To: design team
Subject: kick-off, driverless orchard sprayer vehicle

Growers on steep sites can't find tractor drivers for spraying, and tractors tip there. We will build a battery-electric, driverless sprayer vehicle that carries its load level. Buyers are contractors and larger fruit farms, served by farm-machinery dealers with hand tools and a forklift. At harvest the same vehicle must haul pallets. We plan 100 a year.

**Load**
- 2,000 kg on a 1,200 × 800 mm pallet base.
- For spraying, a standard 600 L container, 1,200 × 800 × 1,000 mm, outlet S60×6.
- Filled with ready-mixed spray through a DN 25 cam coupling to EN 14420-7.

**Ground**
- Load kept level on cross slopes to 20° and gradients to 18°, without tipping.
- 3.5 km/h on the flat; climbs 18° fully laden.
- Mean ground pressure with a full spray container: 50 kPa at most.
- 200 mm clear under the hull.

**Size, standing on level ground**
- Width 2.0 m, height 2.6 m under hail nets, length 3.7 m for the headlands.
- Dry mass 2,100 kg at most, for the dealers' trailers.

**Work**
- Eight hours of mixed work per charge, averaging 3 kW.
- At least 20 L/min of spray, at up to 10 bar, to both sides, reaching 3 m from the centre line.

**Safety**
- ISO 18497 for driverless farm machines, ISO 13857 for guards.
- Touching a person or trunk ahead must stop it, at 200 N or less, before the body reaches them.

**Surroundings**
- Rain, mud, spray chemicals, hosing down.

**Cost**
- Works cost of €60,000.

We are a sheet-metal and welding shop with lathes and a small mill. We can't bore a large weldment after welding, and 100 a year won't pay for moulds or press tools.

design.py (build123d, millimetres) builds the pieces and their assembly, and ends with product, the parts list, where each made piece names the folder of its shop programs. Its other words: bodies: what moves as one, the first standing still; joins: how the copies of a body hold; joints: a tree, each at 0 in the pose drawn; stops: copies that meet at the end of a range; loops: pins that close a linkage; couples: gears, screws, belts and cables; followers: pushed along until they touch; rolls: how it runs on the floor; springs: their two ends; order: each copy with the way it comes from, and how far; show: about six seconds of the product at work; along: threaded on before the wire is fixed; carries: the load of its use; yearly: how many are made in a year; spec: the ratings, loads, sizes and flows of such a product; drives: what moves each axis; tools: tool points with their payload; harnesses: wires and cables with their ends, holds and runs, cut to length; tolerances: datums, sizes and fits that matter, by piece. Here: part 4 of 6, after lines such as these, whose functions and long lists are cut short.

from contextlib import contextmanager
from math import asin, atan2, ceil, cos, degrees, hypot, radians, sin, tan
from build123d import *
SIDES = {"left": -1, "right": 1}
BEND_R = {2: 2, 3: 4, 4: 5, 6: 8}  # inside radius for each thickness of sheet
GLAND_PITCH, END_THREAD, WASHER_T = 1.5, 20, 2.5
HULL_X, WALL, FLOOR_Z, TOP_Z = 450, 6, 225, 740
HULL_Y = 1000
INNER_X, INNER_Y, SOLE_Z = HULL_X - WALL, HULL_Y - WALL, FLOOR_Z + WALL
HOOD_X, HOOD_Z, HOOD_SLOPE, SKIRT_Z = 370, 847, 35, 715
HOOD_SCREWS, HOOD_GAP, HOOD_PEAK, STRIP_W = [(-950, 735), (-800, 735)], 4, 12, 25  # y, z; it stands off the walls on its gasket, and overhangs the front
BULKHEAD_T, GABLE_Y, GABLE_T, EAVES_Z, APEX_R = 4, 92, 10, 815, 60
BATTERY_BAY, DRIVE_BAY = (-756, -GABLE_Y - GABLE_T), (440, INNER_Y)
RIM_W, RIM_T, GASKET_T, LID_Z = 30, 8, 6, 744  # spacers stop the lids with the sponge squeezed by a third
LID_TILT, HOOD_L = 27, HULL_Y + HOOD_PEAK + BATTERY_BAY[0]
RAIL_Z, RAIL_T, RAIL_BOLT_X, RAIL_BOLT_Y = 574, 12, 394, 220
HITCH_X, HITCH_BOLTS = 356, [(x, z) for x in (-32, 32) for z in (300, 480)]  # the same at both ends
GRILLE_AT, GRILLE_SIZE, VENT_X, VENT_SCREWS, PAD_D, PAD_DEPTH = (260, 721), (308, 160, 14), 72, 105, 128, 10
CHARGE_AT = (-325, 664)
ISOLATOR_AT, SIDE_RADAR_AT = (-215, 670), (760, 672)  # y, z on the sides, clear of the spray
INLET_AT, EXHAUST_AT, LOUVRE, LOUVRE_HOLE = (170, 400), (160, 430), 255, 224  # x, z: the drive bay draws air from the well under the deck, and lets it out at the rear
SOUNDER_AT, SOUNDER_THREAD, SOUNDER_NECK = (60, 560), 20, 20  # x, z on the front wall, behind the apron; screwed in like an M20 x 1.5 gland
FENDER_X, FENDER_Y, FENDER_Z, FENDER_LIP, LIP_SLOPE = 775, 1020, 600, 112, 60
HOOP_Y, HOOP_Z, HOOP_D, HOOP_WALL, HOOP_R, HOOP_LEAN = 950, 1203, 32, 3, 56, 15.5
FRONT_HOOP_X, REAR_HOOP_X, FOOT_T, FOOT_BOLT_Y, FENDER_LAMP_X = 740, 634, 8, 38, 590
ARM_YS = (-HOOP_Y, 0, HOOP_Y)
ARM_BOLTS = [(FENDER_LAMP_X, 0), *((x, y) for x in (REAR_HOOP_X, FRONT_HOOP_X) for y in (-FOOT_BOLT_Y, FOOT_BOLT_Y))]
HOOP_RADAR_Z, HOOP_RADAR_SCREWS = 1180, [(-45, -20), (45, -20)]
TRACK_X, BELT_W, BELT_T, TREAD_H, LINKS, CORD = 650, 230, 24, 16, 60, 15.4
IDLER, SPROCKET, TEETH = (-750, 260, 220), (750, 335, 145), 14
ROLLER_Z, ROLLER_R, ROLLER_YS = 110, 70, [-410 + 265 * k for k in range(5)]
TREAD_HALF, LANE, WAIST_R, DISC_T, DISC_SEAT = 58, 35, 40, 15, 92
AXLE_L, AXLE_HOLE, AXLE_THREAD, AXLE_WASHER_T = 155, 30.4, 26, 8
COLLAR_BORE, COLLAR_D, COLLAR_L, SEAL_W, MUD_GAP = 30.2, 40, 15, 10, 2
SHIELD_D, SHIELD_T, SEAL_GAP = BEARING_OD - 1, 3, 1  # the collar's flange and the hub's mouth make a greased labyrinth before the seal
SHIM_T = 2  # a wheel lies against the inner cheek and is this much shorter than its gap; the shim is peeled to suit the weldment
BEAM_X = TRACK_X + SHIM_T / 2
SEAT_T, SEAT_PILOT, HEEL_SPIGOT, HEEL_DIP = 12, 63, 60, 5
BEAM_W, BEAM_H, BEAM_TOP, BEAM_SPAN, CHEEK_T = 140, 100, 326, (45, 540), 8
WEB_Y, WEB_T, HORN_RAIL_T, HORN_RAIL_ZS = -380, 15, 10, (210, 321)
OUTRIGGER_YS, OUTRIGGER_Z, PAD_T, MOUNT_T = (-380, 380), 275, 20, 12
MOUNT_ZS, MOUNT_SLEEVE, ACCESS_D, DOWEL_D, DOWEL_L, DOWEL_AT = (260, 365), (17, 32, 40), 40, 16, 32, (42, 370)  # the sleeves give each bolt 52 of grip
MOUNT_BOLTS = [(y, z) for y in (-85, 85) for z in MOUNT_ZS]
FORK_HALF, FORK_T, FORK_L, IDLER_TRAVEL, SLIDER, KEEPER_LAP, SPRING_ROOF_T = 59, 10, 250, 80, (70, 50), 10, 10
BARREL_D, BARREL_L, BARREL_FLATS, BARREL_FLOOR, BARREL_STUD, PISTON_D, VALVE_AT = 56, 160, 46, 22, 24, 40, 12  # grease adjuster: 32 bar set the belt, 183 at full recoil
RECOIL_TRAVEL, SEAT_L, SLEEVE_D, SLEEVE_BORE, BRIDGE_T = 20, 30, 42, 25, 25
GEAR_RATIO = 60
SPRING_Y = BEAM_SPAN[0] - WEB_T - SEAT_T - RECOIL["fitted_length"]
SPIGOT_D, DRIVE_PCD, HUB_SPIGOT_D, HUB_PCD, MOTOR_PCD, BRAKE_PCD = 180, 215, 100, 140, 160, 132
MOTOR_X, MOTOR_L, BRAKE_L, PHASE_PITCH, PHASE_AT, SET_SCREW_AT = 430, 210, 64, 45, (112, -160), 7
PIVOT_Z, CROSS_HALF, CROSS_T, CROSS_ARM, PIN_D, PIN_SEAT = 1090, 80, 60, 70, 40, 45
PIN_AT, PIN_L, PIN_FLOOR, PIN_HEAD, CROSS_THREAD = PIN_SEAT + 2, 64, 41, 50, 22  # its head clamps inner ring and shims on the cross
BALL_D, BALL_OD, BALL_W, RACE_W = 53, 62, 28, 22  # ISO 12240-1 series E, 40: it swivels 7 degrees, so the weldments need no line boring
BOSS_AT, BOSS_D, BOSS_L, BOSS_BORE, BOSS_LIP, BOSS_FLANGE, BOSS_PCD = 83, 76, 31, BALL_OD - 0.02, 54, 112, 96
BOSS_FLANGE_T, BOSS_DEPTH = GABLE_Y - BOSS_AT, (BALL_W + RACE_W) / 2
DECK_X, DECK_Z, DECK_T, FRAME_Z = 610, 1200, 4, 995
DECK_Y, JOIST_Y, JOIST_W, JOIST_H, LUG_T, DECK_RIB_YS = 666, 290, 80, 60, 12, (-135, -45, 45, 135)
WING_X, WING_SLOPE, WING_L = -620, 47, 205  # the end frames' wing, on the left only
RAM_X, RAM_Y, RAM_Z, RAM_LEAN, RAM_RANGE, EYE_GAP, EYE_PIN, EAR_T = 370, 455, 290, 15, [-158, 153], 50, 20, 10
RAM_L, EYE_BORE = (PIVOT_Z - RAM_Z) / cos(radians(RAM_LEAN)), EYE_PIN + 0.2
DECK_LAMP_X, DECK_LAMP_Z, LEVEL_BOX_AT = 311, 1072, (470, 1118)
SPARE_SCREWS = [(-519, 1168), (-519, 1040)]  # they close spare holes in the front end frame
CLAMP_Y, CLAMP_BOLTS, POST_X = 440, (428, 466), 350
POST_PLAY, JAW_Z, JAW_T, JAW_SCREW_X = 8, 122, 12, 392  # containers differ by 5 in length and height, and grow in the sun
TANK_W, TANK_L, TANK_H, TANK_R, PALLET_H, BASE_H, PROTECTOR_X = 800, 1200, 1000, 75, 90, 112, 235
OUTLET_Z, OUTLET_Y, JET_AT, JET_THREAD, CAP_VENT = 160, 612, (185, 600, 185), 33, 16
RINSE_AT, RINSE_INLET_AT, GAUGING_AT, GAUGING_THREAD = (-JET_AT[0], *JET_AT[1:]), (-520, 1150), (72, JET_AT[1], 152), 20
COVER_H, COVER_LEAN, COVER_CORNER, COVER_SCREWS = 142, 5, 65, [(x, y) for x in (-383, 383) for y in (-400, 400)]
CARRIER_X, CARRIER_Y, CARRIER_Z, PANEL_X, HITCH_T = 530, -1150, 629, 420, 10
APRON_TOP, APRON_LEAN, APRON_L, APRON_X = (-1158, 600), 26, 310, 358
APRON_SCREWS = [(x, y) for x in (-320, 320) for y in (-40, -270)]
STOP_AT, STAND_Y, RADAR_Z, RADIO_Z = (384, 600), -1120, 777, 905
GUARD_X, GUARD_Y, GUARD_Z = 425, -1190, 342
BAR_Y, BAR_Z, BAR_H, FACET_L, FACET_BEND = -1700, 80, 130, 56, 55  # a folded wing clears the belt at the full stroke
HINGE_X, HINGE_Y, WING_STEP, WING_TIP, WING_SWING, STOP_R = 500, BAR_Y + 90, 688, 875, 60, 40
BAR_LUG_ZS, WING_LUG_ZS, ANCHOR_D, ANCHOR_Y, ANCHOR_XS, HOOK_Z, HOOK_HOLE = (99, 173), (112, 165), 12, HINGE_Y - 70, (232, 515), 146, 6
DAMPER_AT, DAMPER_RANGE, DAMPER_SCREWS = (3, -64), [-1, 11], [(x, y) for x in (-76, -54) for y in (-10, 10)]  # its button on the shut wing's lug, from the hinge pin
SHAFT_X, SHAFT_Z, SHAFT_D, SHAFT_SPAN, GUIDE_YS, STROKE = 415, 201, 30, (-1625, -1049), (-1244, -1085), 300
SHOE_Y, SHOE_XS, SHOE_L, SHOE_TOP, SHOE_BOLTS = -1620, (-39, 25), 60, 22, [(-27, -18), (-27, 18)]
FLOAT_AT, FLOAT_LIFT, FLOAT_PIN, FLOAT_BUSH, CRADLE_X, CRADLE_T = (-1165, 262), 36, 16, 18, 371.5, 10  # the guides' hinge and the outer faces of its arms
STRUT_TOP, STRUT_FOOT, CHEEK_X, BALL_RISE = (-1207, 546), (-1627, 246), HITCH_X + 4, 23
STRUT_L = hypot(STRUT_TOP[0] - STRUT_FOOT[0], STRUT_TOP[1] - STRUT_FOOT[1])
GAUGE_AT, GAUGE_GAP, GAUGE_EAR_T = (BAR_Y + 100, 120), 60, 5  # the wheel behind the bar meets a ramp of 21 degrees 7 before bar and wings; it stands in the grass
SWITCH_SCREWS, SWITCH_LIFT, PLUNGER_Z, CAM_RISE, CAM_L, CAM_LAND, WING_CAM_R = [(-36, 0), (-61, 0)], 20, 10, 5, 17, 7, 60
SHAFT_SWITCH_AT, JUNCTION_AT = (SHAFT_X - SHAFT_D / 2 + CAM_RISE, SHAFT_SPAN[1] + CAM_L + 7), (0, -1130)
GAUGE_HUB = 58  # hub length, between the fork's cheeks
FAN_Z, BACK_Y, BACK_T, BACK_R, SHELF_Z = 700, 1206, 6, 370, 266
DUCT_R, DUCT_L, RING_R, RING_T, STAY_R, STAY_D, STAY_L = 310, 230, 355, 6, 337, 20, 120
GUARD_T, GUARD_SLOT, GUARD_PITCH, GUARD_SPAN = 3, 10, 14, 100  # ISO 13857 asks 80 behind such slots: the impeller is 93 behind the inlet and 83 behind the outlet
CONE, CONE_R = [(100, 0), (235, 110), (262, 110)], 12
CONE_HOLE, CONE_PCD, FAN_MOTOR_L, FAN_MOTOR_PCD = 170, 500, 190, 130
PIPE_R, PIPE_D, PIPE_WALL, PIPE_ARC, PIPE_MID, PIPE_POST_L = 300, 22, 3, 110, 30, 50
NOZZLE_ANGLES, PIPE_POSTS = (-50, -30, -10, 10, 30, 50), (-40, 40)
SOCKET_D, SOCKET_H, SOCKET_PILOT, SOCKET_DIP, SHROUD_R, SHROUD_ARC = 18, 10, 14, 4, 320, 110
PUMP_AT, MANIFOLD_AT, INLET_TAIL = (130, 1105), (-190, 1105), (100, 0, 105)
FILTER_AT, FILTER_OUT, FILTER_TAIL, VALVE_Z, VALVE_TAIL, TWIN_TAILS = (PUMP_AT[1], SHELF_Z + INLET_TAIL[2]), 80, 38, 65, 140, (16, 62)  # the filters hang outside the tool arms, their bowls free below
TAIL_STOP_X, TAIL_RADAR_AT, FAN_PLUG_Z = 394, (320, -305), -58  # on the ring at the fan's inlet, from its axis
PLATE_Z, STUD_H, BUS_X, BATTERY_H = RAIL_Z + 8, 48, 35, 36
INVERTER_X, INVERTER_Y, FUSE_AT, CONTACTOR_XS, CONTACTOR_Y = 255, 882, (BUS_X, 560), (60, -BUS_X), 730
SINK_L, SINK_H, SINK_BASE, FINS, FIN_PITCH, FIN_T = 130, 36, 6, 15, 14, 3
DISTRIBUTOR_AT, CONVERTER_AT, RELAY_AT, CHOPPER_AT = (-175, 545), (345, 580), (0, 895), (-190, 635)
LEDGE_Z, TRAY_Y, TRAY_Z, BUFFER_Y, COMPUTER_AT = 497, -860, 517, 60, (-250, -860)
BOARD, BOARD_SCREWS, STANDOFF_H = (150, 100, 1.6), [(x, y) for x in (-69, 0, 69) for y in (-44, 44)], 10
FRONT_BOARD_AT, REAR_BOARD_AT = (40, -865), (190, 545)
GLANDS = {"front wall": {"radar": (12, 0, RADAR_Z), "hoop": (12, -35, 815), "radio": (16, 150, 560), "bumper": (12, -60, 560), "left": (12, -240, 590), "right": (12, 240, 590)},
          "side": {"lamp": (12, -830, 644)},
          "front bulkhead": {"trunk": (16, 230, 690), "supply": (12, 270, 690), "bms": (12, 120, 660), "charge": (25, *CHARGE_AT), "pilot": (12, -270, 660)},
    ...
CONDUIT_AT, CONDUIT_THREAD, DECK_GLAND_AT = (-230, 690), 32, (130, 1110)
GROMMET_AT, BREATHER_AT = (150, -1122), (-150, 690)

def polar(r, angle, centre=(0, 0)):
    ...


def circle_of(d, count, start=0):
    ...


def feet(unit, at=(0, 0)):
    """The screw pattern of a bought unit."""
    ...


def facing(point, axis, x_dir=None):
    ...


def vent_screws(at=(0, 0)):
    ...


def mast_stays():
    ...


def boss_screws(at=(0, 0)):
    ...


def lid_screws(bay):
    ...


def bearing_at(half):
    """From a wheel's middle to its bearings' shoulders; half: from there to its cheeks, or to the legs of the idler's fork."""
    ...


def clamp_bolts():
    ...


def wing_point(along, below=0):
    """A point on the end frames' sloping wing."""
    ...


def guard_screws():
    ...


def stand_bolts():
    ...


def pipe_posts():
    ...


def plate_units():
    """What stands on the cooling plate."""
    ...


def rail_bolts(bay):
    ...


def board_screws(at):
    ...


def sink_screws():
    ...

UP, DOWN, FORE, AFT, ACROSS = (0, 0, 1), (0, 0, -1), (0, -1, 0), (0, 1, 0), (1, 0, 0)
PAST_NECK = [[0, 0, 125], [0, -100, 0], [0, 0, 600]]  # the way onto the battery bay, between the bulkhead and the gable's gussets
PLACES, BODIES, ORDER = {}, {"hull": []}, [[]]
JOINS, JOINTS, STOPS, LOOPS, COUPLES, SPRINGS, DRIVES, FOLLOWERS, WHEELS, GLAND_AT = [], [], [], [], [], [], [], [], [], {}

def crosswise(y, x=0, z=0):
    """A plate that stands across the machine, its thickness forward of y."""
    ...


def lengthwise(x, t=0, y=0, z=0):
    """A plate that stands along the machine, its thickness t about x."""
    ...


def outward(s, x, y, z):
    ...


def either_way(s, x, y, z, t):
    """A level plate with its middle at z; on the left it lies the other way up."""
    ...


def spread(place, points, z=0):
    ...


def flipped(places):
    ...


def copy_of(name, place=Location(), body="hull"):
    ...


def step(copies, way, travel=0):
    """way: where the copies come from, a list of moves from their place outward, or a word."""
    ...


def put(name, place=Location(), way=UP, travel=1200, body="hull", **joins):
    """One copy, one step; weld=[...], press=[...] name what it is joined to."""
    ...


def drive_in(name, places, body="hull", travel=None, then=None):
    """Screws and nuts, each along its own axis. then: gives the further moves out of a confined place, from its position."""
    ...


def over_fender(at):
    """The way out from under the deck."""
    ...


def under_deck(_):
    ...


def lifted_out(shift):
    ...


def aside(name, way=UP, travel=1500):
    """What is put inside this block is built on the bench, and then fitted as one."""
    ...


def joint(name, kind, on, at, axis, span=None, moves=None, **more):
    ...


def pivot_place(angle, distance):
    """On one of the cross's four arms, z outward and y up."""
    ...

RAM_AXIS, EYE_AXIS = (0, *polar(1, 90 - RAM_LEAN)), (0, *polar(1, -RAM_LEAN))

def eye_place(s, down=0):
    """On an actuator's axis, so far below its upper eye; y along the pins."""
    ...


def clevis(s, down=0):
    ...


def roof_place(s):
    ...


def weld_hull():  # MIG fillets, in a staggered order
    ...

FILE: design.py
def fit_bearings(hub, kind, half, centre, wheel, carrier, *inside):
    """On the bench, with the hub upright. inside: what goes in between the first bearing and the second, each with its place along the axis."""
    for s in (-1, 1):
        seat = facing(centre, (s, 0, 0)) * Pos(Z=bearing_at(half))
        _, outer = step([copy_of(f"{kind} bearing {ring}", seat, body) for ring, body in (("inner", carrier), ("outer", wheel))], (s, 0, 0), 60)
        JOINS.append([outer, hub, "press"])
        for name, z in inside if s < 0 else ():
            put(name, facing(centre, ACROSS) * Pos(Z=z), ACROSS, 200, carrier)
    for s in (-1, 1):
        end = facing(centre, (s, 0, 0)) * Pos(Z=half - SHIM_T / 2)
        put("Wheel seal", end * Pos(Z=-SHIELD_T - SEAL_GAP - SEAL_W), (s, 0, 0), 40, wheel, press=[hub])
        put("Seal collar", end * Pos(Z=-COLLAR_L), (s, 0, 0), 40, carrier)
        if s * centre[0] > 0:
            put("Wheel shim", end, (s, 0, 0), 40, carrier)
    joint(wheel, "hinge", carrier, centre, ACROSS)


def clamp_axle(plate, face, body):
    drive_in(plate, [face], body)
    drive_in("Hex bolt M12x25", [face * Pos(Z=AXLE_WASHER_T)], body)


def fit_track_frame(side, s):
    x, fork, idler = s * BEAM_X, f"{side} fork", f"{side} idler"
    centre, back = (s * TRACK_X, *IDLER[:2]), IDLER[0] + FORK_L
    pack, abutment = f"{side} recoil", BEAM_SPAN[0] - WEB_T

    def on_rod(y, way=AFT):
        return facing((x, y, IDLER[1]), way)

    with aside(f"{side} track frame", (s, 0, 0)):
        beam = put("Track beam", crosswise(BEAM_SPAN[1], x, BEAM_TOP - BEAM_H / 2))
        end = put("Beam end plate", crosswise(BEAM_SPAN[0], x, IDLER[1]), FORE, weld=[beam])
        cheeks = [put("Beam cheek", lengthwise(x + k * (BEAM_W + CHEEK_T) / 2, CHEEK_T), (k, 0, 0), weld=[beam, end]) for k in (-s, s)]
        web = put("Rod guide", crosswise(WEB_Y, x, IDLER[1]), weld=cheeks)
        put("Spring roof", Pos(x, 0, BEAM_TOP - SPRING_ROOF_T), weld=[*cheeks, beam, end, web])
        for k, cheek in zip((-s, s), cheeks):
            for z in HORN_RAIL_ZS:
                put("Horn rail", either_way(k, x + k * (BEAM_W / 2 + CHEEK_T), 0, z, HORN_RAIL_T), (k, 0, 0), weld=[cheek])
        for y in OUTRIGGER_YS:
            root = HULL_X + PAD_T + MOUNT_T
            arm = put("Outrigger", outward(s, root, y, OUTRIGGER_Z), (-s, 0, 0), weld=cheeks[:1])
            plate = put("Outrigger plate", outward(s, HULL_X + PAD_T, y, 0), (-s, 0, 0), weld=[arm])
            put("Outrigger gusset", Pos(s * root, y, OUTRIGGER_Z + 40) * Rot(Z=90 - 90 * s) * crosswise(CHEEK_T / 2), weld=[arm, plate])
        with aside(f"{side} spring pack", [[0, -25, 0], [0, 0, -600]]):  # closed under a press
            seat = put("Spring seat", on_rod(SPRING_Y - SEAT_T), body=pack)
            stop = put("Recoil sleeve", on_rod(SPRING_Y - SEAT_T + SEAT_L), AFT, body=pack, weld=[seat])
            spring = put("Recoil spring", on_rod(SPRING_Y), AFT)
            heel = put("Spring heel", on_rod(abutment, FORE), AFT)
            cage = put("Cage nut", on_rod(abutment + HEEL_DIP), AFT, 40, pack)
        for n, y in enumerate(ROLLER_YS, 1):
            wheel, middle = f"{side} roller {n}", (s * TRACK_X, y, ROLLER_Z)
            with aside(wheel, DOWN, 300):
                roller = put("Track roller", facing(middle, ACROSS), body=wheel)
                fit_bearings(roller, "Wheel", BEAM_W / 2, middle, wheel, "hull", ("Wheel axle", s * SHIM_T / 2), ("Roller spacer", -bearing_at(BEAM_W / 2)))
            for k in (-1, 1):
                clamp_axle("Axle washer", facing((x + k * (BEAM_W / 2 + CHEEK_T), y, ROLLER_Z), (k, 0, 0)), "hull")
            WHEELS.append([wheel, roller])
    bolts = [outward(s, root, y + u, z) for y in OUTRIGGER_YS for u, z in MOUNT_BOLTS]
    drive_in("Bolt sleeve", bolts, travel=400)
    drive_in("Hex bolt M16x70", [place * Pos(Z=MOUNT_SLEEVE[2]) for place in bolts], travel=400)
    for n, y in enumerate(OUTRIGGER_YS, 2 + s):  # reamed through plate and pad once the rollers are lined up with the drive ring
        put("Frame dowel", outward(s, HULL_X + 2, y, 0) * Pos(*DOWEL_AT), (s, 0, 0), 400, press=[f"Beam pad-{n}", f"Outrigger plate-{n}"])
    foot = facing((x, SPRING_Y - SEAT_T, IDLER[1]), FORE, (0, 0, -s))
    adjuster = step([copy_of("Adjuster barrel", foot, pack), copy_of("Adjuster piston", foot, fork)], FORE, 900)
    drive_in("Grease valve", [foot * facing((0, BARREL_FLATS / 2, VALVE_AT), AFT)], pack, 120)
    with aside(f"{side} idler fork", FORE):
        bridge = put("Fork bridge", on_rod(back, FORE), body=fork)
        for k in (-1, 1):
            put("Fork leg", lengthwise(x + k * (FORK_HALF + FORK_T / 2), FORK_T, *IDLER[:2]), (k, 0, 0), body=fork, weld=[bridge])
    drive_in("Hex bolt M12x45", [on_rod(back - BRIDGE_T, FORE)], fork, 400)
    with aside(f"{side} idler wheel", FORE):  # a short mandrel holds the shim until the axle pushes it out
        hub = put("Idler hub", facing(centre, ACROSS), body=idler)
        discs = [put("Idler disc", facing(centre, (k, 0, 0)) * Pos(Z=LANE), (k, 0, 0), body=idler, weld=[hub]) for k in (-1, 1)]
        fit_bearings(hub, "Idler", FORK_HALF, centre, idler, fork, ("Idler spacer", 0))
    put("Wheel axle", facing((x, *IDLER[:2]), ACROSS), (s, 0, 0), 200, fork)
    for k in (-s, s):
        place = facing((x, *IDLER[:2]), (k, 0, 0)) * Pos(Z=FORK_HALF + FORK_T)
        slider = put("Idler slider", place, (k, 0, 0), 40, fork)
        clamp_axle("Idler keeper", place * Pos(Z=FORK_T), fork)
    WHEELS.append([idler, discs[0]])
    JOINTS[:0] = [{"name": pack, "type": "slide", "on": "hull", "moves": pack, "at": (x, abutment, IDLER[1]), "axis": AFT, "range": [0, RECOIL_TRAVEL]},
                  {"name": f"{side} tension", "type": "slide", "on": pack, "moves": fork, "at": centre, "axis": AFT, "range": [0, IDLER_TRAVEL], "holds_by": adjuster}]  # pumped to 4 kN at the idler
    STOPS.extend([{"joint": f"{side} tension", "at": IDLER_TRAVEL, "between": [slider, cheeks[1]]},
                  {"joint": pack, "at": 0, "between": [cage, heel]}, {"joint": pack, "at": RECOIL_TRAVEL, "between": [stop, heel]}])
    SPRINGS.append({"copy": spring, "from": [pack, [x, SPRING_Y, IDLER[1]]], "to": ["hull", [x, abutment - SEAT_T, IDLER[1]]]})


def fit_drive(side, s):
    wheel, rotor, out, inboard = f"{side} sprocket", f"{side} rotor", (s, 0, 0), (-s, 0, 0)
    seat, face = outward(s, HULL_X + PAD_T, *SPROCKET[:2]), outward(s, MOTOR_X, *SPROCKET[:2])
    tail = face * Pos(Z=-MOTOR_L) * Rot(Y=180)
    _, hub, sun = step([copy_of("Gearbox case", seat), copy_of("Gearbox hub", seat, wheel), copy_of("Gearbox input", face, rotor)], out, 500)
    drive_in("Cap screw M12x30", spread(seat, circle_of(DRIVE_PCD, 8, 22.5), 15))
    x = TRACK_X - LANE - DISC_T
    for name, t in (("Sprocket disc", DISC_T), ("Sprocket spacer", LANE - 10), ("Sprocket", 20), ("Sprocket spacer", LANE - 10), ("Sprocket disc", DISC_T)):
        disc = put(name, outward(s, x, *SPROCKET[:2]), out, 300, wheel)
        x += t
    drive_in("Cap screw M12x120", spread(outward(s, x, *SPROCKET[:2]), circle_of(HUB_PCD, 8, 22.5)), wheel)
    motor = step([copy_of("Track motor stator", face), copy_of("Track motor rotor", face, rotor)], [[-s * 110, 0, 0], [0, 0, 900]])
    drive_in("Cap screw M8x25", flipped(spread(face, circle_of(MOTOR_PCD, 4, 45), -12)), travel=90, then=lambda at: [[0, at.Y - SPROCKET[0], 0], [0, 0, 1200]])
    step([copy_of("Brake body", tail), copy_of("Brake disc", tail, rotor)], [[-s * 90, 0, 0], [0, 0, 900]])
    drive_in("Cap screw M6x80", spread(tail, circle_of(BRAKE_PCD, 3, 30), BRAKE_L), travel=100)
    step([copy_of("Encoder body", tail * Pos(Z=BRAKE_L)), copy_of("Encoder hub", tail * Pos(Z=BRAKE_L), rotor)], [[-s * 30, 0, 0], [0, 0, 900]])
    drive_in("Set screw", [tail * facing((0, 10, BRAKE_L + SET_SCREW_AT), AFT)], rotor, 40)
    drive_in("Cap screw M5x12", spread(tail, circle_of(76, 2), BRAKE_L + 3))
    belt = put("Rubber track", lengthwise(s * TRACK_X), "wound")  # an endless belt, levered over the wheels with the idler drawn back
    joint(wheel, "hinge", "hull", (s * TRACK_X, *SPROCKET[:2]), ACROSS)
    joint(rotor, "hinge", "hull", face.position, ACROSS)
    COUPLES.append({"follows": rotor, "drive": wheel, "ratio": GEAR_RATIO, "between": [sun, hub], "unit": True})
    COUPLES.extend({"follows": name, "drive": wheel, "between": [copy, disc], "belt": belt} for name, copy in WHEELS if name.startswith(side))
    STOPS.append({"joint": f"{side} tension", "at": 0, "between": [WHEELS[-1][1], belt]})
    DRIVES.append({"joint": wheel, "by": motor, "rated": 1350, "peak": 2000, "speed": 396, "brake": True})  # 24 N m x 60 x 0.94, to 2 km/h; the full payload asks 1310 on 21 degrees


def fit_stop_button(name, place, panel_t, way_in):
    way = tuple(Plane(place).z_dir)
    back = tuple(-v for v in way)
    step([copy_of("Stop button body", place), copy_of("Stop button head", place, name)], way, 80)
    for part, seat in (("nut", place * Pos(Z=-panel_t - 6)), ("contacts", place)):
        put(f"Stop button {part}", seat, [[40 * v for v in back], way_in])
    joint(name, "slide", "hull", place.position, back, [0, 5])


def fit_guard_radar(place, panel_t, then):
    put("Guard radar", place, tuple(Plane(place).z_dir), 400)
    drive_in("Cap screw M5x16", flipped(spread(place, feet("guard radar"), -panel_t)), travel=40, then=then)


def fit_board(at, z):
    drive_in("Board standoff", spread(Pos(Z=z), board_screws(at)), travel=400)
    put("Controller board", Pos(*at, z + STANDOFF_H))
    drive_in("Cap screw M3x6", spread(Pos(Z=z + STANDOFF_H + BOARD[2]), board_screws(at)))


def fit_electrics():
    for side, s in SIDES.items():  # 240 m3/h carry the drives' 1.4 kW at their rating away with a rise of 17 K
        inlet, outlet = crosswise(DRIVE_BAY[0] - BULKHEAD_T, s * INLET_AT[0], INLET_AT[1]), facing((s * EXHAUST_AT[0], HULL_Y, EXHAUST_AT[1]), AFT, (-1, 0, 0))
        step([copy_of("Filter fan", inlet), copy_of("Filter fan rotor", inlet, f"{side} filter fan")], [[0, -58, 0], [0, 0, 1200]])
        joint(f"{side} filter fan", "hinge", "hull", inlet.position, AFT)
        put("Outlet filter", outlet, AFT)
        drive_in("Cap screw M5x12", spread(inlet, feet("louvre"), 6), then=lifted_out(-30))
        drive_in("Cap screw M5x12", spread(outlet, feet("louvre"), 6))
    with aside("cooling plate"):
        put("Cooling plate", Pos(Z=RAIL_Z))
        for s in (-1, 1):
            put("Heat sink", facing((s * INVERTER_X, INVERTER_Y, RAIL_Z), AFT), DOWN)
        put("Brake chopper", facing((*CHOPPER_AT, RAIL_Z), DOWN), DOWN)
        drive_in("Cap screw M5x12", flipped(spread(Pos(Z=RAIL_Z - SINK_BASE), sink_screws() + feet("chopper", CHOPPER_AT))), travel=60)
    drive_in("Hex bolt M12x20", spread(Pos(Z=PLATE_Z), rail_bolts(DRIVE_BAY)))
    names = {"fuse": "Main fuse", "relay": "Safety relay"}
    for unit, at in plate_units():
        put(names.get(unit, unit.title()), Pos(*at, PLATE_Z) * Rot(Z=180 * (unit == "contactor" and at[0] < 0)), [[0, -10, 0], [0, 0, 600]] if unit == "inverter" else UP)
    drive_in("Cap screw M5x16", spread(Pos(Z=PLATE_Z + 6), [p for unit, at in plate_units() for p in feet(unit, at)]))
    fit_board(REAR_BOARD_AT, PLATE_Z)
    for s in (-1, 1):
        fit_guard_radar(outward(s, HULL_X, *SIDE_RADAR_AT), WALL, lifted_out(0))
    mounts = [(i * RAIL_BOLT_X, TRAY_Y + j * BUFFER_Y) for i in (-1, 1) for j in (-1, 1)]
    drive_in("Tray buffer", spread(Pos(Z=LEDGE_Z), mounts), travel=500)
    with aside("electronics"):
        put("Electronics tray", Pos(Z=TRAY_Z))
        put("Computer", Pos(*COMPUTER_AT, TRAY_Z + 3))
        drive_in("Cap screw M5x20", spread(Pos(Z=TRAY_Z + 9), feet("computer", COMPUTER_AT)))
        drive_in("Lock nut M5", flipped(spread(Pos(Z=TRAY_Z), feet("computer", COMPUTER_AT))))
        fit_board(FRONT_BOARD_AT, TRAY_Z + 3)
    drive_in("Button screw M6x12", spread(Pos(Z=TRAY_Z + 3), mounts))
    front = crosswise(-HULL_Y)
    for side, s in SIDES.items():
        place = facing((GRILLE_AT[0] + s * VENT_X, -INNER_Y, GRILLE_AT[1]), AFT)
        step([copy_of("Bay fan", place), copy_of("Bay fan rotor", place, f"{side} bay fan")], UP, 400)
        joint(f"{side} bay fan", "hinge", "hull", place.position, AFT)  # one blows in and the other is its reverse-flow twin
    put("Filter frame", front * Pos(*GRILLE_AT), FORE)
    drive_in("Filter pad", spread(front * Pos(*GRILLE_AT), [(-VENT_X, 0), (VENT_X, 0)]))
    put("Grille", front * Pos(*GRILLE_AT, PAD_DEPTH), FORE)
    drive_in("Cap screw M4x50", spread(front, vent_screws(GRILLE_AT), PAD_DEPTH + 2))
    drive_in("Lock nut M4", flipped(spread(front, vent_screws(GRILLE_AT), -WALL - 25)))
    put("Charge socket", front * Pos(*CHARGE_AT), FORE)
    drive_in("Cap screw M5x12", spread(front, feet("charge", CHARGE_AT), 4))
    drive_in("Sounder", spread(front, [SOUNDER_AT]), travel=40)
    put("Battery", Pos(0, sum(BATTERY_BAY) / 2, RAIL_Z), [[0, 0, 20], [0, -6, 0], [0, 0, 1200]])
    drive_in("Hex bolt M12x20", spread(Pos(Z=RAIL_Z + 8), rail_bolts(BATTERY_BAY)))
    wall = outward(1, INNER_X, *ISOLATOR_AT)
    pair = step([copy_of("Isolator", wall), copy_of("Isolator knob", wall, "isolator")], [[-80, 0, 0], [0, 0, 600]])
    drive_in("Cap screw M5x16", spread(wall, feet("isolator"), WALL))
    joint("isolator", "hinge", "hull", wall.position, ACROSS, [0, 90], holds_by=pair)
    faces = {"front wall": (-HULL_Y, FORE), "front bulkhead": (BATTERY_BAY[0] - BULKHEAD_T, FORE), "front gable": (-GABLE_Y, AFT),
             "rear bulkhead": (DRIVE_BAY[0] - BULKHEAD_T, FORE), "rear wall": (HULL_Y, AFT)}
    seats = {(wall, name): (size, facing((u, y, z), way)) for wall, (y, way) in faces.items() for name, (size, u, z) in GLANDS[wall].items()}
    seats.update({(side, name): (size, outward(s, HULL_X, y, z)) for side, s in SIDES.items() for name, (size, y, z) in GLANDS["side"].items()})
    for name, (size, place) in seats.items():
        GLAND_AT[name] = drive_in(f"Gland M{size}", [place], travel=40, then=lifted_out(250) if name[0] == "front gable" else None)[0], place
        if name[0].endswith("bulkhead"):
            drive_in(f"Gland nut M{size}", flipped([place * Pos(Z=-BULKHEAD_T)]), travel=45, then=lifted_out(0))
    place = facing((CONDUIT_AT[0], HULL_Y, CONDUIT_AT[1]), AFT)
    GLAND_AT["rear wall", "conduit"] = drive_in("Conduit gland", [place], travel=40)[0], place
    drive_in("Breather", [facing((BREATHER_AT[0], -GABLE_Y, BREATHER_AT[1]), AFT)], then=lifted_out(250))
    for name, bay in (("Battery gasket", BATTERY_BAY), ("Drive gasket", DRIVE_BAY)):
        put(name, Pos(0, sum(bay) / 2, TOP_Z), PAST_NECK)
        drive_in("Lid spacer", spread(Pos(0, sum(bay) / 2, TOP_Z), lid_screws(bay)), then=lambda _: PAST_NECK)


def fit_pivot_bosses(angles, plate_t, body):
    for angle in angles:
        place, inward = pivot_place(angle, BOSS_AT), [round(v) for v in polar(-1, angle)]
        with aside(f"pivot housing {angle // 90 + 1}", [[*((BOSS_L + 4) * v for v in inward), 0], [0, 0, 300 if body == "hull" else -300]]):
            boss = put("Pivot boss", place, body=body)
            _, outer = step([copy_of(f"Pivot bearing {ring}", place * Pos(Z=BALL_W / 2), on) for ring, on in (("inner", "cross"), ("outer", body))], (*inward, 0), 60)
            JOINS.append([outer, boss, "press"])
        drive_in("Cap screw M8x20", spread(place, boss_screws(), BOSS_FLANGE_T + plate_t), body, 100)


def fit_pivot_pins(angles, then=None):
    for angle in angles:
        place = pivot_place(angle, CROSS_HALF)
        put("Pivot shim", place, then(place.position) if then else ACROSS, body="cross")
        drive_in("Pivot pin", [pivot_place(angle, PIN_AT)], "cross", 90, then)
        drive_in("Cap screw M12x60", [pivot_place(angle, PIN_AT + PIN_FLOOR)], "cross", 110, then)


def fit_eye_pin(eye, head, body):
    for name, k, travel in (("Actuator pin", head, 95), ("Lock nut M16", -head, 28)):
        drive_in(name, [eye * facing((0, k * (EYE_GAP / 2 + EAR_T), 0), (0, k, 0))], body, travel, lambda at: [[0, 0, 940 - at.Z], [4 * at.X, 0, 0]] if body == "deck" else
                 [[-130 * v for v in EYE_AXIS], [-at.X, 0, 150], [0, 250, 0], [0, 0, 1200]] if k == head else [[-at.X / 2, 0, 0], [0, 0, 1200]])


def weld_deck():
    under = DECK_Z - DECK_T - JOIST_H / 2
    plate = put("Deck plate", Pos(Z=DECK_Z - DECK_T), body="deck")
    joists = [put("Deck joist", lengthwise(10 - DECK_X, 0, y, under), DOWN, body="deck", weld=[plate]) for y in (-JOIST_Y, JOIST_Y)]
    stringers = [[put("Deck stringer", crosswise(y, s * RAM_X, under), DOWN, body="deck", weld=[plate, joist]) for y, joist in zip((-JOIST_Y - JOIST_W / 2, DECK_Y), joists)] for s in (-1, 0, 1)]
    ribs = [put("Deck rib", crosswise(y + EAR_T / 2, 0, DECK_Z - DECK_T), DOWN, body="deck", weld=[plate]) for y in DECK_RIB_YS]
    for s in (-1, 1):
        put("Deck lug", lengthwise(s * (GABLE_Y + LUG_T / 2), LUG_T, 0, PIVOT_Z), DOWN, body="deck", weld=[plate, *joists, *ribs])
        put("Deck tie", crosswise(JOIST_Y - JOIST_W / 2, s * RAM_X, under), DOWN, body="deck", weld=[plate, *joists])
        for place in clevis(s):
            put("Deck ear", place, DOWN, body="deck", weld=stringers[s + 1][1:])
        put("Guard web", crosswise(s * JOIST_Y + WALL / 2), (-1, 0, 0), body="deck", weld=[plate])
        for turn in (0, 180):
            put("Pallet post", Rot(Z=turn) * lengthwise(s * POST_X, 15, TANK_L / 2 + POST_PLAY, DECK_Z), body="deck", weld=[plate])
    put("Front end frame", crosswise(-DECK_Y), FORE, body="deck", weld=[plate, *(pair[0] for pair in stringers)])
    put("Rear end frame", crosswise(DECK_Y + DECK_T), AFT, body="deck", weld=[plate, *(pair[1] for pair in stringers)])
    for s in (-1, 1):
        for y in (-JOIST_Y - 25, JOIST_Y + 25):  # over the joists, and outside a forklift's tines
            put("Lashing plate", crosswise(y + 5, s * (TANK_W / 2 + 60), DECK_Z), body="deck", weld=[plate])


def fit_deck():
    # Roll and pitch share the actuators' stroke: each has its whole range only while the other is near 0
    joint("deck roll", "hinge", "hull", (0, 0, PIVOT_Z), AFT, [-26, 26], "cross")
    joint("deck pitch", "hinge", "cross", (0, 0, PIVOT_Z), ACROSS, [-21, 21], "deck")
    for side, s in SIDES.items():
        case, rod, low, high = f"{side} actuator case", f"{side} actuator", eye_place(s, RAM_L), eye_place(s)
        place = low * Rot(Z=90 - 90 * s)
        unit = step([copy_of("Actuator case", place, case), copy_of("Actuator rod", place, rod),
                     copy_of("Actuator eye ball", low * crosswise(0)), copy_of("Actuator eye ball", high * crosswise(0), "deck")], RAM_AXIS, 1200)
        fit_eye_pin(low, -1, "hull")
        joint(f"{side} actuator eye", "ball", "hull", low.position, RAM_AXIS, {"tilt": [-3.5, 3.5], "lean": [-3.5, 3.5], "turn": [-3, 3]}, case)
        joint(rod, "slide", case, high.position, RAM_AXIS, RAM_RANGE)  # its end switches are set here, so no pair of strokes brings the deck to the hull
        LOOPS.append({"between": [rod, "deck"], "type": "ball", "at": list(high.position), "axis": EYE_AXIS})
        DRIVES.append({"joint": rod, "by": unit[:2], "rated": 16000, "peak": 20000, "speed": 20, "brake": True})
        drive_in("Deck buffer", [roof_place(s) * Pos(Z=WALL)])
    fit_pivot_bosses((270, 90), GABLE_T, "hull")
    put("Pivot cross", Pos(Z=PIVOT_Z - CROSS_T / 2), body="cross")
    fit_pivot_pins((270, 90))
    with aside("deck", [[80 * v for v in RAM_AXIS], [0, 0, 1200]]):
        weld_deck()
        fit_pivot_bosses((180, 0), LUG_T, "deck")
        front = crosswise(-DECK_Y - DECK_T)
        x, z = wing_point(WING_L / 2, -BEND_R[2])
        put("Side guard", Pos(x, 0, z) * Rot(Y=-WING_SLOPE), body="deck")
        for s in (-1, 1):
            drive_in("Button screw M6x16", [facing((x, s * (DECK_Y + DECK_T + 2), z), (0, s, 0)) for x, z in guard_screws()], "deck")
            drive_in("Lock nut M6", [facing((x, s * DECK_Y, z), (0, -s, 0)) for x, z in guard_screws()], "deck", 60, lambda _: [[0, 0, -400]])
            lamp = front * Pos(s * DECK_LAMP_X, DECK_LAMP_Z)
            step([copy_of("Deck lamp", lamp, "deck"), copy_of("Deck lamp lens", lamp, "deck")], FORE, 100)
            drive_in("Cap screw M5x12", flipped(spread(lamp, feet("lamp"), -DECK_T)), "deck", then=under_deck)
        level = front * Pos(*LEVEL_BOX_AT)
        put("Inclinometer", level, FORE, body="deck")
        drive_in("Cap screw M5x12", flipped(spread(level, feet("level"), -DECK_T)), "deck", then=under_deck)
        drive_in("Box standoff", spread(level, feet("box")), "deck", 60)
        drive_in("Lock nut M5", flipped(spread(level, feet("box"), -DECK_T)), "deck", then=under_deck)
        put("Level box", level * Pos(Z=40), FORE, body="deck")
        drive_in("Cap screw M5x12", spread(level, feet("box"), 42), "deck")
        drive_in("Button screw M6x16", spread(front, SPARE_SCREWS), "deck")
        drive_in("Lock nut M6", flipped(spread(front, SPARE_SCREWS, -DECK_T)), "deck", then=under_deck)
        inlet, outlet = (facing((x, DECK_Y + DECK_T, z), AFT, (-1, 0, 0)) for x, z in (RINSE_INLET_AT, DECK_GLAND_AT))
        put("Rinse inlet", inlet, AFT, body="deck")
        drive_in("Button screw M6x16", flipped(spread(inlet, feet("rinse"), -DECK_T)), "deck", 60, lambda _: [[0, 0, -400]])
        GLAND_AT["deck", "level"] = drive_in("Gland M12", [outlet], "deck", 40)[0], outlet
        drive_in("Gland nut M12", flipped([outlet * Pos(Z=-DECK_T)]), "deck", 60, lambda _: [[0, 0, -400]])
    fit_pivot_pins((180, 0), lambda at: [[0, -200, 0], *over_fender(at)])
    for s in (-1, 1):
        fit_eye_pin(eye_place(s), 1, "deck")


def fit_fenders():
    for side, s in SIDES.items():
        put(f"{side.title()} fender", Pos(Z=FENDER_Z - 3), (s, 0, 0))
        lamp = Pos(s * FENDER_LAMP_X, -HOOP_Y, FENDER_Z)
        taken = [(FENDER_LAMP_X, -HOOP_Y), (FRONT_HOOP_X, -HOOP_Y), (REAR_HOOP_X, HOOP_Y)]
        drive_in("Button screw M8x16", [Pos(s * x, y + at, FENDER_Z) for at in ARM_YS for x, y in ARM_BOLTS if (x, at) not in taken])
        step([copy_of("Fender lamp", lamp), copy_of("Fender lamp lens", lamp * facing((0, -69, 44), FORE))], UP, 300)
        drive_in("Cap screw M8x20", [lamp * Pos(Z=8)])
    for name, x, y in (("Front hoop", FRONT_HOOP_X, -HOOP_Y), ("Rear hoop", REAR_HOOP_X, HOOP_Y)):
        with aside(name.lower()):
            tube = put(name, crosswise(y, 0, FENDER_Z + 5))
            for s in (-1, 1):
                put("Hoop foot", Pos(s * x, y, FENDER_Z), DOWN, weld=[tube])
            if y < 0:
                face = crosswise(y - HOOP_D / 2, 0, HOOP_RADAR_Z)
                put("Hoop bracket", face, FORE, weld=[tube])
                put("Hoop radar", face * Pos(Z=4), FORE)
                drive_in("Cap screw M5x12", flipped(spread(face, HOOP_RADAR_SCREWS)))
        drive_in("Cap screw M8x20", [Pos(s * x, y + k * FOOT_BOLT_Y, FENDER_Z + FOOT_T) for s in (-1, 1) for k in (-1, 1)])


def fit_switch(name, seat, way, body, cams, lift=0):
    if lift:
        drive_in("Switch spacer", spread(seat, SWITCH_SCREWS), body)
    place = seat * Pos(Z=lift)
    _, plunger = step([copy_of("Limit switch", place, body), copy_of("Limit switch plunger", place, name)], way, 200)
    drive_in(f"Cap screw M4x{25 + lift}", spread(place, SWITCH_SCREWS, 18), body)
    joint(name, "slide", body, (place * Pos(Z=PLUNGER_Z)).position, Plane(place).x_dir, [-6, 0])  # free at rest; a hit drives it in by 5, and the contacts part at 2
    FOLLOWERS.append({"joint": name, "between": [plunger, *cams], "toward": 1})


def fit_damper(name, s, wing_lug):  # it catches a wing that slips off a trunk and flies back
    place = facing((s * (HINGE_X + DAMPER_AT[0]), HINGE_Y + DAMPER_AT[1], BAR_LUG_ZS[0] + 6), UP, (s, 0, 0))
    _, plunger = step([copy_of("Wing damper", place, "bumper"), copy_of("Wing damper plunger", place, name)], AFT, 200)
    drive_in("Cap screw M4x25", spread(place, DAMPER_SCREWS, 18), "bumper")
    joint(name, "slide", "bumper", (place * Pos(Z=PLUNGER_Z)).position, (s, 0, 0), DAMPER_RANGE)
    FOLLOWERS.append({"joint": name, "between": [plunger, wing_lug], "toward": 1})


def hitch_bolts(s):
    places = [facing((k * HITCH_X + x, s * (HULL_Y + HITCH_T), z), (0, s, 0)) for k in (-1, 1) for x, z in HITCH_BOLTS]
    drive_in("Hitch bolt", places, travel=33, then=lifted_out(30) if s > 0 else lambda at: [[0, -50, 0], [0, 0, 400 - at.Z], [3 * at.X, 0, 0]] if abs(at.X) > HITCH_X else [[0, -900, 0]])


APRON_PLACE = crosswise(APRON_TOP[0], 0, APRON_TOP[1]) * Rot(X=-APRON_LEAN)


def fit_carrier():  # TIG welded
    with aside("carrier", FORE):
        cheeks = [put("Carrier cheek", lengthwise(-HITCH_X, 8))]
        bars = [put("Apron bar", APRON_PLACE * Pos(0, y, -12), FORE, weld=cheeks) for y in sorted({y for _, y in APRON_SCREWS})]
        cheeks.append(put("Carrier cheek", lengthwise(HITCH_X, 8), ACROSS, weld=bars))
        for s, cheek in zip((-1, 1), cheeks):
            put("Carrier foot", crosswise(-HULL_Y, s * HITCH_X), AFT, weld=[cheek])
        head = put("Carrier head", Pos(Z=CARRIER_Z - 3), weld=cheeks)
        for (side, s), cheek in zip(SIDES.items(), cheeks):
            put("Guard brace", either_way(s, 0, 0, GUARD_Z - 63, 6), (s, 0, 0), weld=[head, cheek])
            rib = put("Guard rib", Pos(s * (GUARD_X + 52), (CARRIER_Y + GUARD_Y + 3) / 2, GUARD_Z - 62), FORE, weld=[head])
            put(f"{side.title()} track guard", crosswise(GUARD_Y + 3, s * GUARD_X, GUARD_Z), FORE, weld=[rib, head])
        for side, s in SIDES.items():
            fit_stop_button(f"{side} stop button", crosswise(CARRIER_Y, s * STOP_AT[0], STOP_AT[1]), 3, [s * 400, 0, 0])
        put("Grommet", Pos(*GROMMET_AT, CARRIER_Z - 3))
        fit_cradle(cheeks)
    hitch_bolts(-1)
    with aside("radar mast"):
        stand = crosswise(STAND_Y)
        put("Radar stand", stand)
        for name, unit, z in (("Row radar", "radar", RADAR_Z), ("Radio box", "radio", RADIO_Z)):
            put(name, stand * Pos(0, z, 4), FORE)
            drive_in("Cap screw M5x12", flipped(spread(stand, [p for p in feet(unit, (0, z)) if p not in mast_stays()])))
        drive_in("Mast stay", flipped(spread(stand, mast_stays())))
    drive_in("Cap screw M5x16", flipped(spread(crosswise(-INNER_Y), mast_stays())))
    drive_in("Cap screw M8x20", spread(Pos(Z=CARRIER_Z + 4), stand_bolts()))
    drive_in("Lock nut M8", flipped(spread(Pos(Z=CARRIER_Z - 3), stand_bolts())))


def fit_cradle(cheeks):
    with aside("cradle", DOWN):
        plate = put("Guide plate", Pos(Z=SOLE_Z), body="cradle")
        arms = [put("Cradle arm", lengthwise(s * (CRADLE_X - CRADLE_T / 2), CRADLE_T), body="cradle", weld=[plate]) for s in (-1, 1)]
        for n, (side, s) in enumerate(SIDES.items(), 1):
            put("Float bush", outward(s, CRADLE_X - CRADLE_T, *FLOAT_AT), (-s, 0, 0), 30, "cradle", press=[arms[n - 1]])
            for y in GUIDE_YS:
                put("Linear bush", Pos(s * SHAFT_X, y, SOLE_Z) * Rot(Y=180), DOWN, body="cradle")
                drive_in("Cap screw M8x20", spread(Pos(s * SHAFT_X, y, SOLE_Z + 8), feet("guide")), "cradle")
            seat = facing((s * SHAFT_SWITCH_AT[0], SHAFT_SWITCH_AT[1], SOLE_Z), DOWN, (s, 0, 0))
            fit_switch(f"{side} bumper switch", seat, DOWN, "cradle", [f"{cam}-{n}" for cam in ("Switch cam", "Stop plate", "Bumper shaft")], SWITCH_LIFT)
        put("Junction box", facing((*JUNCTION_AT, SOLE_Z), DOWN), DOWN, body="cradle")
        drive_in("Cap screw M5x16", spread(Pos(Z=SOLE_Z + 8), feet("junction", JUNCTION_AT)), "cradle")
        fit_bumper()
    for s in (-1, 1):
        inside = outward(s, CHEEK_X - 8, *FLOAT_AT)
        drive_in("Float pin", [inside * Pos(Z=20)], travel=500)
        drive_in("Washer", flipped([inside]))
        drive_in("Lock nut M12", flipped([inside * Pos(Z=-WASHER_T)]))
    joint("bumper float", "hinge", "hull", (0, *FLOAT_AT), (-1, 0, 0), [0, FLOAT_LIFT], "cradle", holds_by="load")  # its wheel lifts it by 35 degrees at the foot of a ramp of 21
    STOPS.extend({"joint": "bumper float", "at": at, "between": [plate, cheeks[1]]} for at in (0, FLOAT_LIFT))


def lug_place(s, z):
    return either_way(s, s * HINGE_X, HINGE_Y, z + 3, 6)

def fit_wing(side, s, face):
    wing, pins = f"{side} wing", [(s * HINGE_X, HINGE_Y), (s * (HINGE_X - STOP_R), HINGE_Y)]
    with aside(wing, (s, 0, 0)):
        skin = put(f"{side.title()} wing", face * Pos(s * HINGE_X, 0), body=wing)
        lugs = [put("Wing lug", lug_place(s, z), AFT, body=wing, weld=[skin]) for z in WING_LUG_ZS]
        put("Wing anchor", Pos(s * ANCHOR_XS[1], ANCHOR_Y, WING_LUG_ZS[0] + 6), AFT, body=wing, weld=lugs)
        put("Wing bush", Pos(*pins[0], WING_LUG_ZS[0]), DOWN, body=wing, press=lugs[:1])
        put("Wing bush", Pos(*pins[0], WING_LUG_ZS[1] + 6) * Rot(X=180), body=wing, press=lugs[1:])
        put("Wing foam", face * Pos(s * (HINGE_X + 3 + WING_TIP) / 2, 0, 3), FORE, body=wing, glue=[skin])
    put("Wing spacer", Pos(*pins[0], BAR_LUG_ZS[0] + 6), AFT, 100, "bumper")
    _, stop = drive_in("Wing pin", spread(Pos(Z=BAR_LUG_ZS[1] + 6), pins), "bumper", 150)
    drive_in("Lock nut M10", flipped(spread(Pos(Z=BAR_LUG_ZS[0]), pins)), "bumper")
    ends = [[s * x, ANCHOR_Y, HOOK_Z] for x in (ANCHOR_XS[0] + ANCHOR_D / 2, ANCHOR_XS[1] - ANCHOR_D / 2)]
    SPRINGS.append({"copy": put("Return spring", facing(ends[0], (s, 0, 0)), [[0, 30, 0], [-s * 70, 0, 0], [0, 200, 0]], body="bumper"), "from": ["bumper", ends[0]], "to": [wing, ends[1]]})
    joint(wing, "hinge", "bumper", (*pins[0], 140), (0, 0, s), [0, WING_SWING])
    STOPS.extend({"joint": wing, "at": at, "between": [lugs[0], stop]} for at in (0, WING_SWING))


def fit_bumper():
    joint("bumper", "slide", "cradle", (SHAFT_X, GUIDE_YS[0], SHAFT_Z), AFT, [0, STROKE])
    face = crosswise(BAR_Y + 3, 0, BAR_Z)
    with aside("bumper", FORE):
        bar = put("Bumper bar", face, body="bumper")
        for s in (-1, 1):
            put("Gauge ear", lengthwise(s * (GAUGE_GAP + GAUGE_EAR_T) / 2, GAUGE_EAR_T), AFT, body="bumper", weld=[bar])
            lugs = [put(name, lug_place(s, z), AFT, body="bumper", weld=[bar]) for name, z in zip(("Lower bar lug", "Upper bar lug"), BAR_LUG_ZS)]
            put("Bar anchor", Pos(s * ANCHOR_XS[0], ANCHOR_Y, BAR_LUG_ZS[0] + 6), AFT, body="bumper", weld=lugs)
            put("Strut lug", lengthwise(s * (CRADLE_X - CRADLE_T / 2), CRADLE_T), AFT, body="bumper", weld=lugs[1:])
        put("Bar foam", face * Pos(0, 0, 3), FORE, body="bumper", glue=[bar])
        step([copy_of(f"Gauge wheel {part}", facing((-GAUGE_HUB / 2, *GAUGE_AT), ACROSS), "gauge wheel") for part in ("centre", "tread", "bush")], AFT, 300)
        for name, s in (("Gauge pin", -1), ("Lock nut M16", 1)):
            drive_in(name, [outward(s, GAUGE_GAP / 2 + GAUGE_EAR_T, *GAUGE_AT)], "bumper", 100, lambda _: [[0, 300, 0]])
        joint("gauge wheel", "hinge", "bumper", (0, *GAUGE_AT), ACROSS)
        for n, (side, s) in enumerate(SIDES.items(), 1):
            seat = facing((s * (HINGE_X - WING_CAM_R + CAM_RISE), HINGE_Y, BAR_LUG_ZS[0] + 6), UP, (s, 0, 0))
            fit_damper(f"{side} wing damper", s, f"Wing lug-{2 * n - 1}")
            fit_switch(f"{side} wing switch", seat, AFT, "bumper", [f"Wing lug-{2 * n - 1}"])
            fit_wing(side, s, face)
            shoe = either_way(s, s * SHAFT_X, SHOE_Y, SHAFT_Z, 0)
            with aside(f"{side} shaft", AFT):
                holder = put("Shaft shoe", shoe, body="bumper")
                put("Bumper shaft", facing((s * SHAFT_X, SHAFT_SPAN[0], SHAFT_Z), AFT), AFT, body="bumper")
                drive_in("Cap screw M8x40", [shoe * facing((0, -SHOE_L / 2, 0), FORE)], "bumper")
                buffer = put("Shaft buffer", shoe * facing((0, SHOE_L / 2, 0), AFT), AFT, body="bumper", glue=[holder])
            bolts = [(s * (SHAFT_X + x), SHOE_Y + y) for x, y in SHOE_BOLTS]
            drive_in("Cap screw M8x65", spread(Pos(Z=SHAFT_Z + SHOE_TOP), bolts), "bumper")
            drive_in("Lock nut M8", flipped(spread(Pos(Z=BAR_LUG_ZS[1]), bolts)), "bumper")
    along = (Vector(0, *STRUT_FOOT) - Vector(0, *STRUT_TOP)).normalized()
    for side, s in SIDES.items():
        end = facing((s * SHAFT_X, SHAFT_SPAN[1], SHAFT_Z), AFT, (s, 0, 0))
        plate = put("Stop plate", end, DOWN, body="bumper")
        put("Switch cam", end * Pos(Z=4), DOWN, body="bumper")
        drive_in("Cap screw M8x35", [end * Pos(Z=4 + CAM_L)], "bumper")
        tube, rod, top = f"{side} strut", f"{side} strut rod", facing((s * CRADLE_X, *STRUT_TOP), (s, 0, 0), along)
        step([copy_of("Gas spring stud", top, "cradle"), copy_of("Gas spring tube", top, tube), copy_of("Gas spring rod", top, rod), copy_of("Gas spring stud", top * Pos(X=STRUT_L), "bumper")], (s, 0, 0), 700)
        joint(tube, "hinge", "cradle", (s * (CRADLE_X + BALL_RISE), *STRUT_TOP), ACROSS)  # both ends are ball sockets that only swing in one plane
        joint(rod, "slide", tube, (s * (CRADLE_X + BALL_RISE), *STRUT_FOOT), along, [-195, 0])
        LOOPS.append({"between": [rod, "bumper"], "at": [s * (CRADLE_X + BALL_RISE), *STRUT_FOOT], "axis": ACROSS})
    STOPS.extend([{"joint": "bumper", "at": 0, "between": [plate, "Linear bush-4"]}, {"joint": "bumper", "at": STROKE, "between": [buffer, "Linear bush-3"]}])


def fit_spray_kit():
    back = facing((0, BACK_Y, FAN_Z), AFT, (-1, 0, 0))
    stays = circle_of(2 * STAY_R, 6, 30)
    with aside("tool frame", AFT):
        plate = put("Fan back plate", crosswise(BACK_Y, 0, FAN_Z))
        put("Air shroud", back * Rot(Z=SHROUD_ARC / 2 - 180), AFT, weld=[plate])
        shelf = put("Pump shelf", Pos(Z=SHELF_Z - 6), FORE, weld=[plate])
        for s in (-1, 1):
            arm = put("Tool arm", lengthwise(s * HITCH_X, 6), FORE, weld=[plate, shelf])
            put("Tool foot", crosswise(HULL_Y + HITCH_T, s * HITCH_X), FORE, weld=[arm, shelf])
    hitch_bolts(1)
    motor = step([copy_of("Fan motor stator", back), copy_of("Fan motor rotor", back, "fan")], AFT, 300)
    drive_in("Cap screw M8x20", flipped(spread(back, circle_of(FAN_MOTOR_PCD, 4, 45), -BACK_T)), then=lifted_out(-50))
    put("Deflector", back * Pos(Z=CONE[-1][1]) * Rot(Y=180), AFT)
    drive_in("Cap screw M5x12", spread(back, circle_of(CONE_PCD, 6), 2))
    for side, s in SIDES.items():
        place = back * Rot(Z=90 + s * (90 - PIPE_MID)) * Pos(Z=PIPE_POST_L + PIPE_D / 2)
        with aside(f"{side} nozzle arc", AFT):
            pipe = put("Nozzle pipe", place)
            for k in (-1, 1):
                put("Pipe cap", place * Rot(Z=k * PIPE_ARC / 2) * facing((PIPE_R, 0, 0), (0, k, 0)), AFT, weld=[pipe])
            for a in PIPE_POSTS:
                put("Pipe post", place * Pos(*polar(PIPE_R, a), -PIPE_POST_L - PIPE_D / 2), FORE, weld=[pipe])
            mouths = [("Nozzle", place * Rot(Z=a) * facing((PIPE_R + PIPE_D / 2, 0, 0), ACROSS)) for a in NOZZLE_ANGLES]
            mouths.append(("Hose nipple", place * facing((PIPE_R, 0, -PIPE_D / 2), DOWN)))
            for _, mouth in mouths:
                put("Pipe socket", mouth, tuple(Plane(mouth).z_dir), 30, weld=[pipe])
            for name, mouth in mouths:
                drive_in(name, [mouth * Pos(Z=SOCKET_H)], travel=30)
    drive_in("Cap screw M8x20", flipped(spread(back, pipe_posts(), -BACK_T)), travel=40)
    with aside("duct", AFT):
        duct = put("Fan duct", back * Pos(Z=STAY_L))
        for name, z, way in (("Duct ring", 0, FORE), ("Tail ring", DUCT_L - RING_T, AFT)):
            put(name, back * Pos(Z=STAY_L + z), way, weld=[duct])
        put("Outlet guard", back * Pos(Z=STAY_L - GUARD_T), FORE)
        drive_in("Button screw M6x12", flipped(spread(back, circle_of(2 * STAY_R, 6), STAY_L - GUARD_T)))
        step([copy_of("Duct stay", place) for place in spread(back, stays)], FORE, 100)
        drive_in("Cap screw M8x20", spread(back, stays, STAY_L + RING_T), then=lambda at: [[at.X, 0, at.Z - FAN_Z]])
    drive_in("Cap screw M8x20", flipped(spread(back, stays, -BACK_T)), then=lifted_out(-105))
    put("Impeller", back * Pos(Z=FAN_MOTOR_L + 10), AFT, body="fan")
    put("Impeller washer", back * Pos(Z=FAN_MOTOR_L + 60), AFT, body="fan")
    drive_in("Cap screw M8x20", [back * Pos(Z=FAN_MOTOR_L + 63)], "fan")
    put("Fan guard", back * Pos(Z=STAY_L + DUCT_L), AFT)
    drive_in("Button screw M6x12", spread(back, circle_of(2 * STAY_R, 6), STAY_L + DUCT_L + GUARD_T))
    tail = back * Pos(Z=STAY_L + DUCT_L)
    for side, s in SIDES.items():
        fit_stop_button(f"{side} rear stop button", tail * Pos(X=-s * TAIL_STOP_X), RING_T, [s * 400, 0, 0])
    fit_guard_radar(tail * Pos(-TAIL_RADAR_AT[0], TAIL_RADAR_AT[1]), RING_T, lambda _: [[400, 0, 0]])
    for name, (size, x, z) in GLANDS["back plate"].items():
        place = back * Pos(-x, z)
        GLAND_AT["back plate", name] = drive_in(f"Gland M{size}", [place], travel=40, then=lambda at: [[at.X, 0, 0]])[0], place
    left, right = (Pos(s * (HITCH_X + 3), *FILTER_AT) * Rot(Z=90 - 90 * s) for s in (-1, 1))
    put("Pressure filter", left, (-1, 0, 0), 500)
    ball = right * Pos(FILTER_OUT, 0, VALVE_Z)
    valve = step([copy_of("Suction filter", right), copy_of("Suction valve ball", ball, "fill valve")], ACROSS, 500)
    joint("fill valve", "hinge", "hull", ball.position, (-1, 0, 0), [0, 90], holds_by=valve)
    for s in (-1, 1):
        drive_in("Cap screw M8x20", flipped([outward(s, HITCH_X - 3, y, z) for y, z in feet("filter", FILTER_AT)]), travel=100)
    for name, unit, at in (("Spray pump", "pump", PUMP_AT), ("Valve manifold", "manifold", MANIFOLD_AT)):
        put(name, Pos(*at, SHELF_Z), [[0, 0, 60], [50, 0, 0], [0, 0, 1200]] if unit == "pump" else UP)
        drive_in("Button screw M6x12", spread(Pos(Z=SHELF_Z + 6), feet(unit, at)))
    joint("fan", "hinge", "hull", (0, BACK_Y + FAN_MOTOR_L, FAN_Z), AFT)
    DRIVES.append({"joint": "fan", "by": motor, "rated": 12, "peak": 12, "speed": 14400, "brake": False})


def close_covers():
    with aside("apron", FORE):
        apron = put("Apron", APRON_PLACE)
        put("Apron rod", APRON_PLACE * Pos(Z=6), FORE, weld=[apron])
    drive_in("Button screw M8x16", spread(APRON_PLACE, APRON_SCREWS, 3))
    for name, bay, way in (("Battery lid", BATTERY_BAY, [[0, 0, 60], [1400, 0, 0]]), ("Drive lid", DRIVE_BAY, [[0, *polar(1200, LID_TILT)]])):
        put(name, Pos(0, sum(bay) / 2, LID_Z), way)
        if bay == DRIVE_BAY:  # tilted, and drawn out under the rear hoop
            ORDER[-1][-1]["turn"] = {"at": [0, bay[0], LID_Z], "axis": ACROSS, "angle": LID_TILT}
        drive_in("Button screw M6x16", spread(Pos(0, sum(bay) / 2, LID_Z + 3), lid_screws(bay)))
    with aside("hood", [[0, 0, 100], [0, 300, 0], [1400, 0, 0]]):
        place = Pos(0, BATTERY_BAY[0] - HOOD_L / 2, HOOD_Z + HOOD_GAP)
        put("Hood gasket", place, DOWN, glue=[put("Hood", place)])
        for s in (-1, 1):
            drive_in("Lid spacer", flipped([outward(s, HULL_X + HOOD_GAP, y, z) for y, z in HOOD_SCREWS]))
    for s in (-1, 1):
        drive_in("Button screw M6x16", [outward(s, HULL_X + HOOD_GAP + 3, y, z) for y, z in HOOD_SCREWS])


def fit_tank():
    deck = Pos(Z=DECK_Z)
    step([*(copy_of(name, deck, "deck") for name in ("Tank pallet", "Tank cage", "Tank top frame", "Tank bottle")), copy_of("Filler cap", deck * Pos(Z=TANK_H), "deck")], UP, 400)
    for s in (-1, 1):
        for y in (-CLAMP_Y, CLAMP_Y):
            place = Pos(0, y, DECK_Z) * Rot(Z=90 - 90 * s)
            with aside(f"pallet clamp {len(PLACES.get('Pallet clamp', ())) + 1}", [[s * 60, 0, 0], [0, 0, 1200]]):
                clamp = put("Pallet clamp", place * crosswise(0), body="deck")
                put("Clamp jaw", place * Pos(JAW_SCREW_X, -3, JAW_Z), body="deck", weld=[clamp])
            drive_in("Cap screw M8x30", [place * Pos(JAW_SCREW_X, -3, BASE_H + 30)], "deck", then=lambda at: [[at.X, 0, 0]])
    bolts = clamp_bolts()
    drive_in("Hex bolt M12x30", spread(deck, bolts, 6), "deck")
    drive_in("Lock nut M12", flipped(spread(deck, bolts, -DECK_T)), "deck", then=over_fender)
    mouth = facing((0, OUTLET_Y, DECK_Z + OUTLET_Z), AFT, (-1, 0, 0))
    valve = step([copy_of("Outlet valve", mouth, "deck"), copy_of("Outlet valve ball", mouth, "tank valve")], AFT, 100)
    joint("tank valve", "hinge", "deck", (mouth * Pos(Z=34)).position, UP, [0, 90], holds_by=valve)
    put("Agitator", deck * facing(JET_AT, AFT), AFT, 150, "deck")
    put("Rinse head", deck * facing(RINSE_AT, AFT, (-1, 0, 0)), AFT, 350, "deck")
    put("Level sensor", deck * facing(GAUGING_AT, AFT), AFT, 150, "deck")
    with aside("tank cover"):
        cover = put("Tank cover", deck * Pos(Z=TANK_H + COVER_H - 2), body="deck")
        JOINS.extend([nut, cover, "press"] for nut in drive_in("Clinch nut", spread(deck, COVER_SCREWS, TANK_H + 2), "deck", 10, lambda at: [[-at.X / 4, 0, 0], [0, 0, -100]]))
    drive_in("Cap screw M6x16", flipped(spread(deck, COVER_SCREWS, TANK_H - 8)), "deck", 42, lambda at: [[at.X, 0, 0]])


weld_hull()
for name, sign in SIDES.items():
    fit_track_frame(name, sign)
    fit_drive(name, sign)
fit_electrics()
fit_deck()
fit_fenders()
fit_carrier()
fit_spray_kit()
close_covers()
fit_tank()

# ---------------------------------------------------------------- Wiring and hoses
# 51.2 V, 339 A with every load at its rating (350 A fuse): battery, isolator, main fuse, two contactors in series, distributor. From its fuses: two inverters (112 A each,
#   three phases to each motor; encoder, brake and winding sensor on the feedback loom), fan motor (65 A), pump (17 A) and two actuators (13 A each), the last three with drivers of their own.
# 24 V, 12 A: converter, fed from the fused tap on the first contactor's battery side, to both boards (4 A each, 5 A fuse) and the safety relay (4 A). The boards feed computer,
#   radars, radio, inclinometer, level and pressure sensors, and switch lamps, sounder, bay fans, filter fans and section valves.
# CAN, 125 kbit/s: screened twisted pairs throughout, ended on the two boards; no branch is longer than 5 m. M12 sockets are pinned to CiA 303-1.
# Stop loops A and B run from the safety relay through four buttons and the radio, touch loops A and B through the bumper's and the wings' switches. If one opens, the relay drops
#   both torque-off channels of each inverter and the 24 V that hold the brakes off, and stops deck, fan and pump over the bus. Both contactors follow after a safe delay of 0.6 s,
#   when the tracks stand: until then the battery takes the motors' back-EMF (95 V at 4 km/h). Should isolator, fuse or battery open at speed, the chopper on the distributor
#   holds the bus at 59 V with up to 236 A. The relay reads the contactors' mirror contacts before it closes again.
# Guard radars on both sides and at the tail report to the relay by CANopen Safety. It trips if someone is within 2.5 m of the middle in a turn or in reverse, or beside the moving deck.
# The sounder warns for 3 s before tracks, deck or fan start by themselves, and throughout turns and reversing (ISO 18497).
# The remote's hold-to-run key resets the relay. While held, it mutes the touch loops alone, so that the machine can be backed off what it has met at a crawl.
# Charging, 45 A: the socket is dead until the charger's plug closes the pilot, and the battery then opens its own traction output.

HARNESSES = []
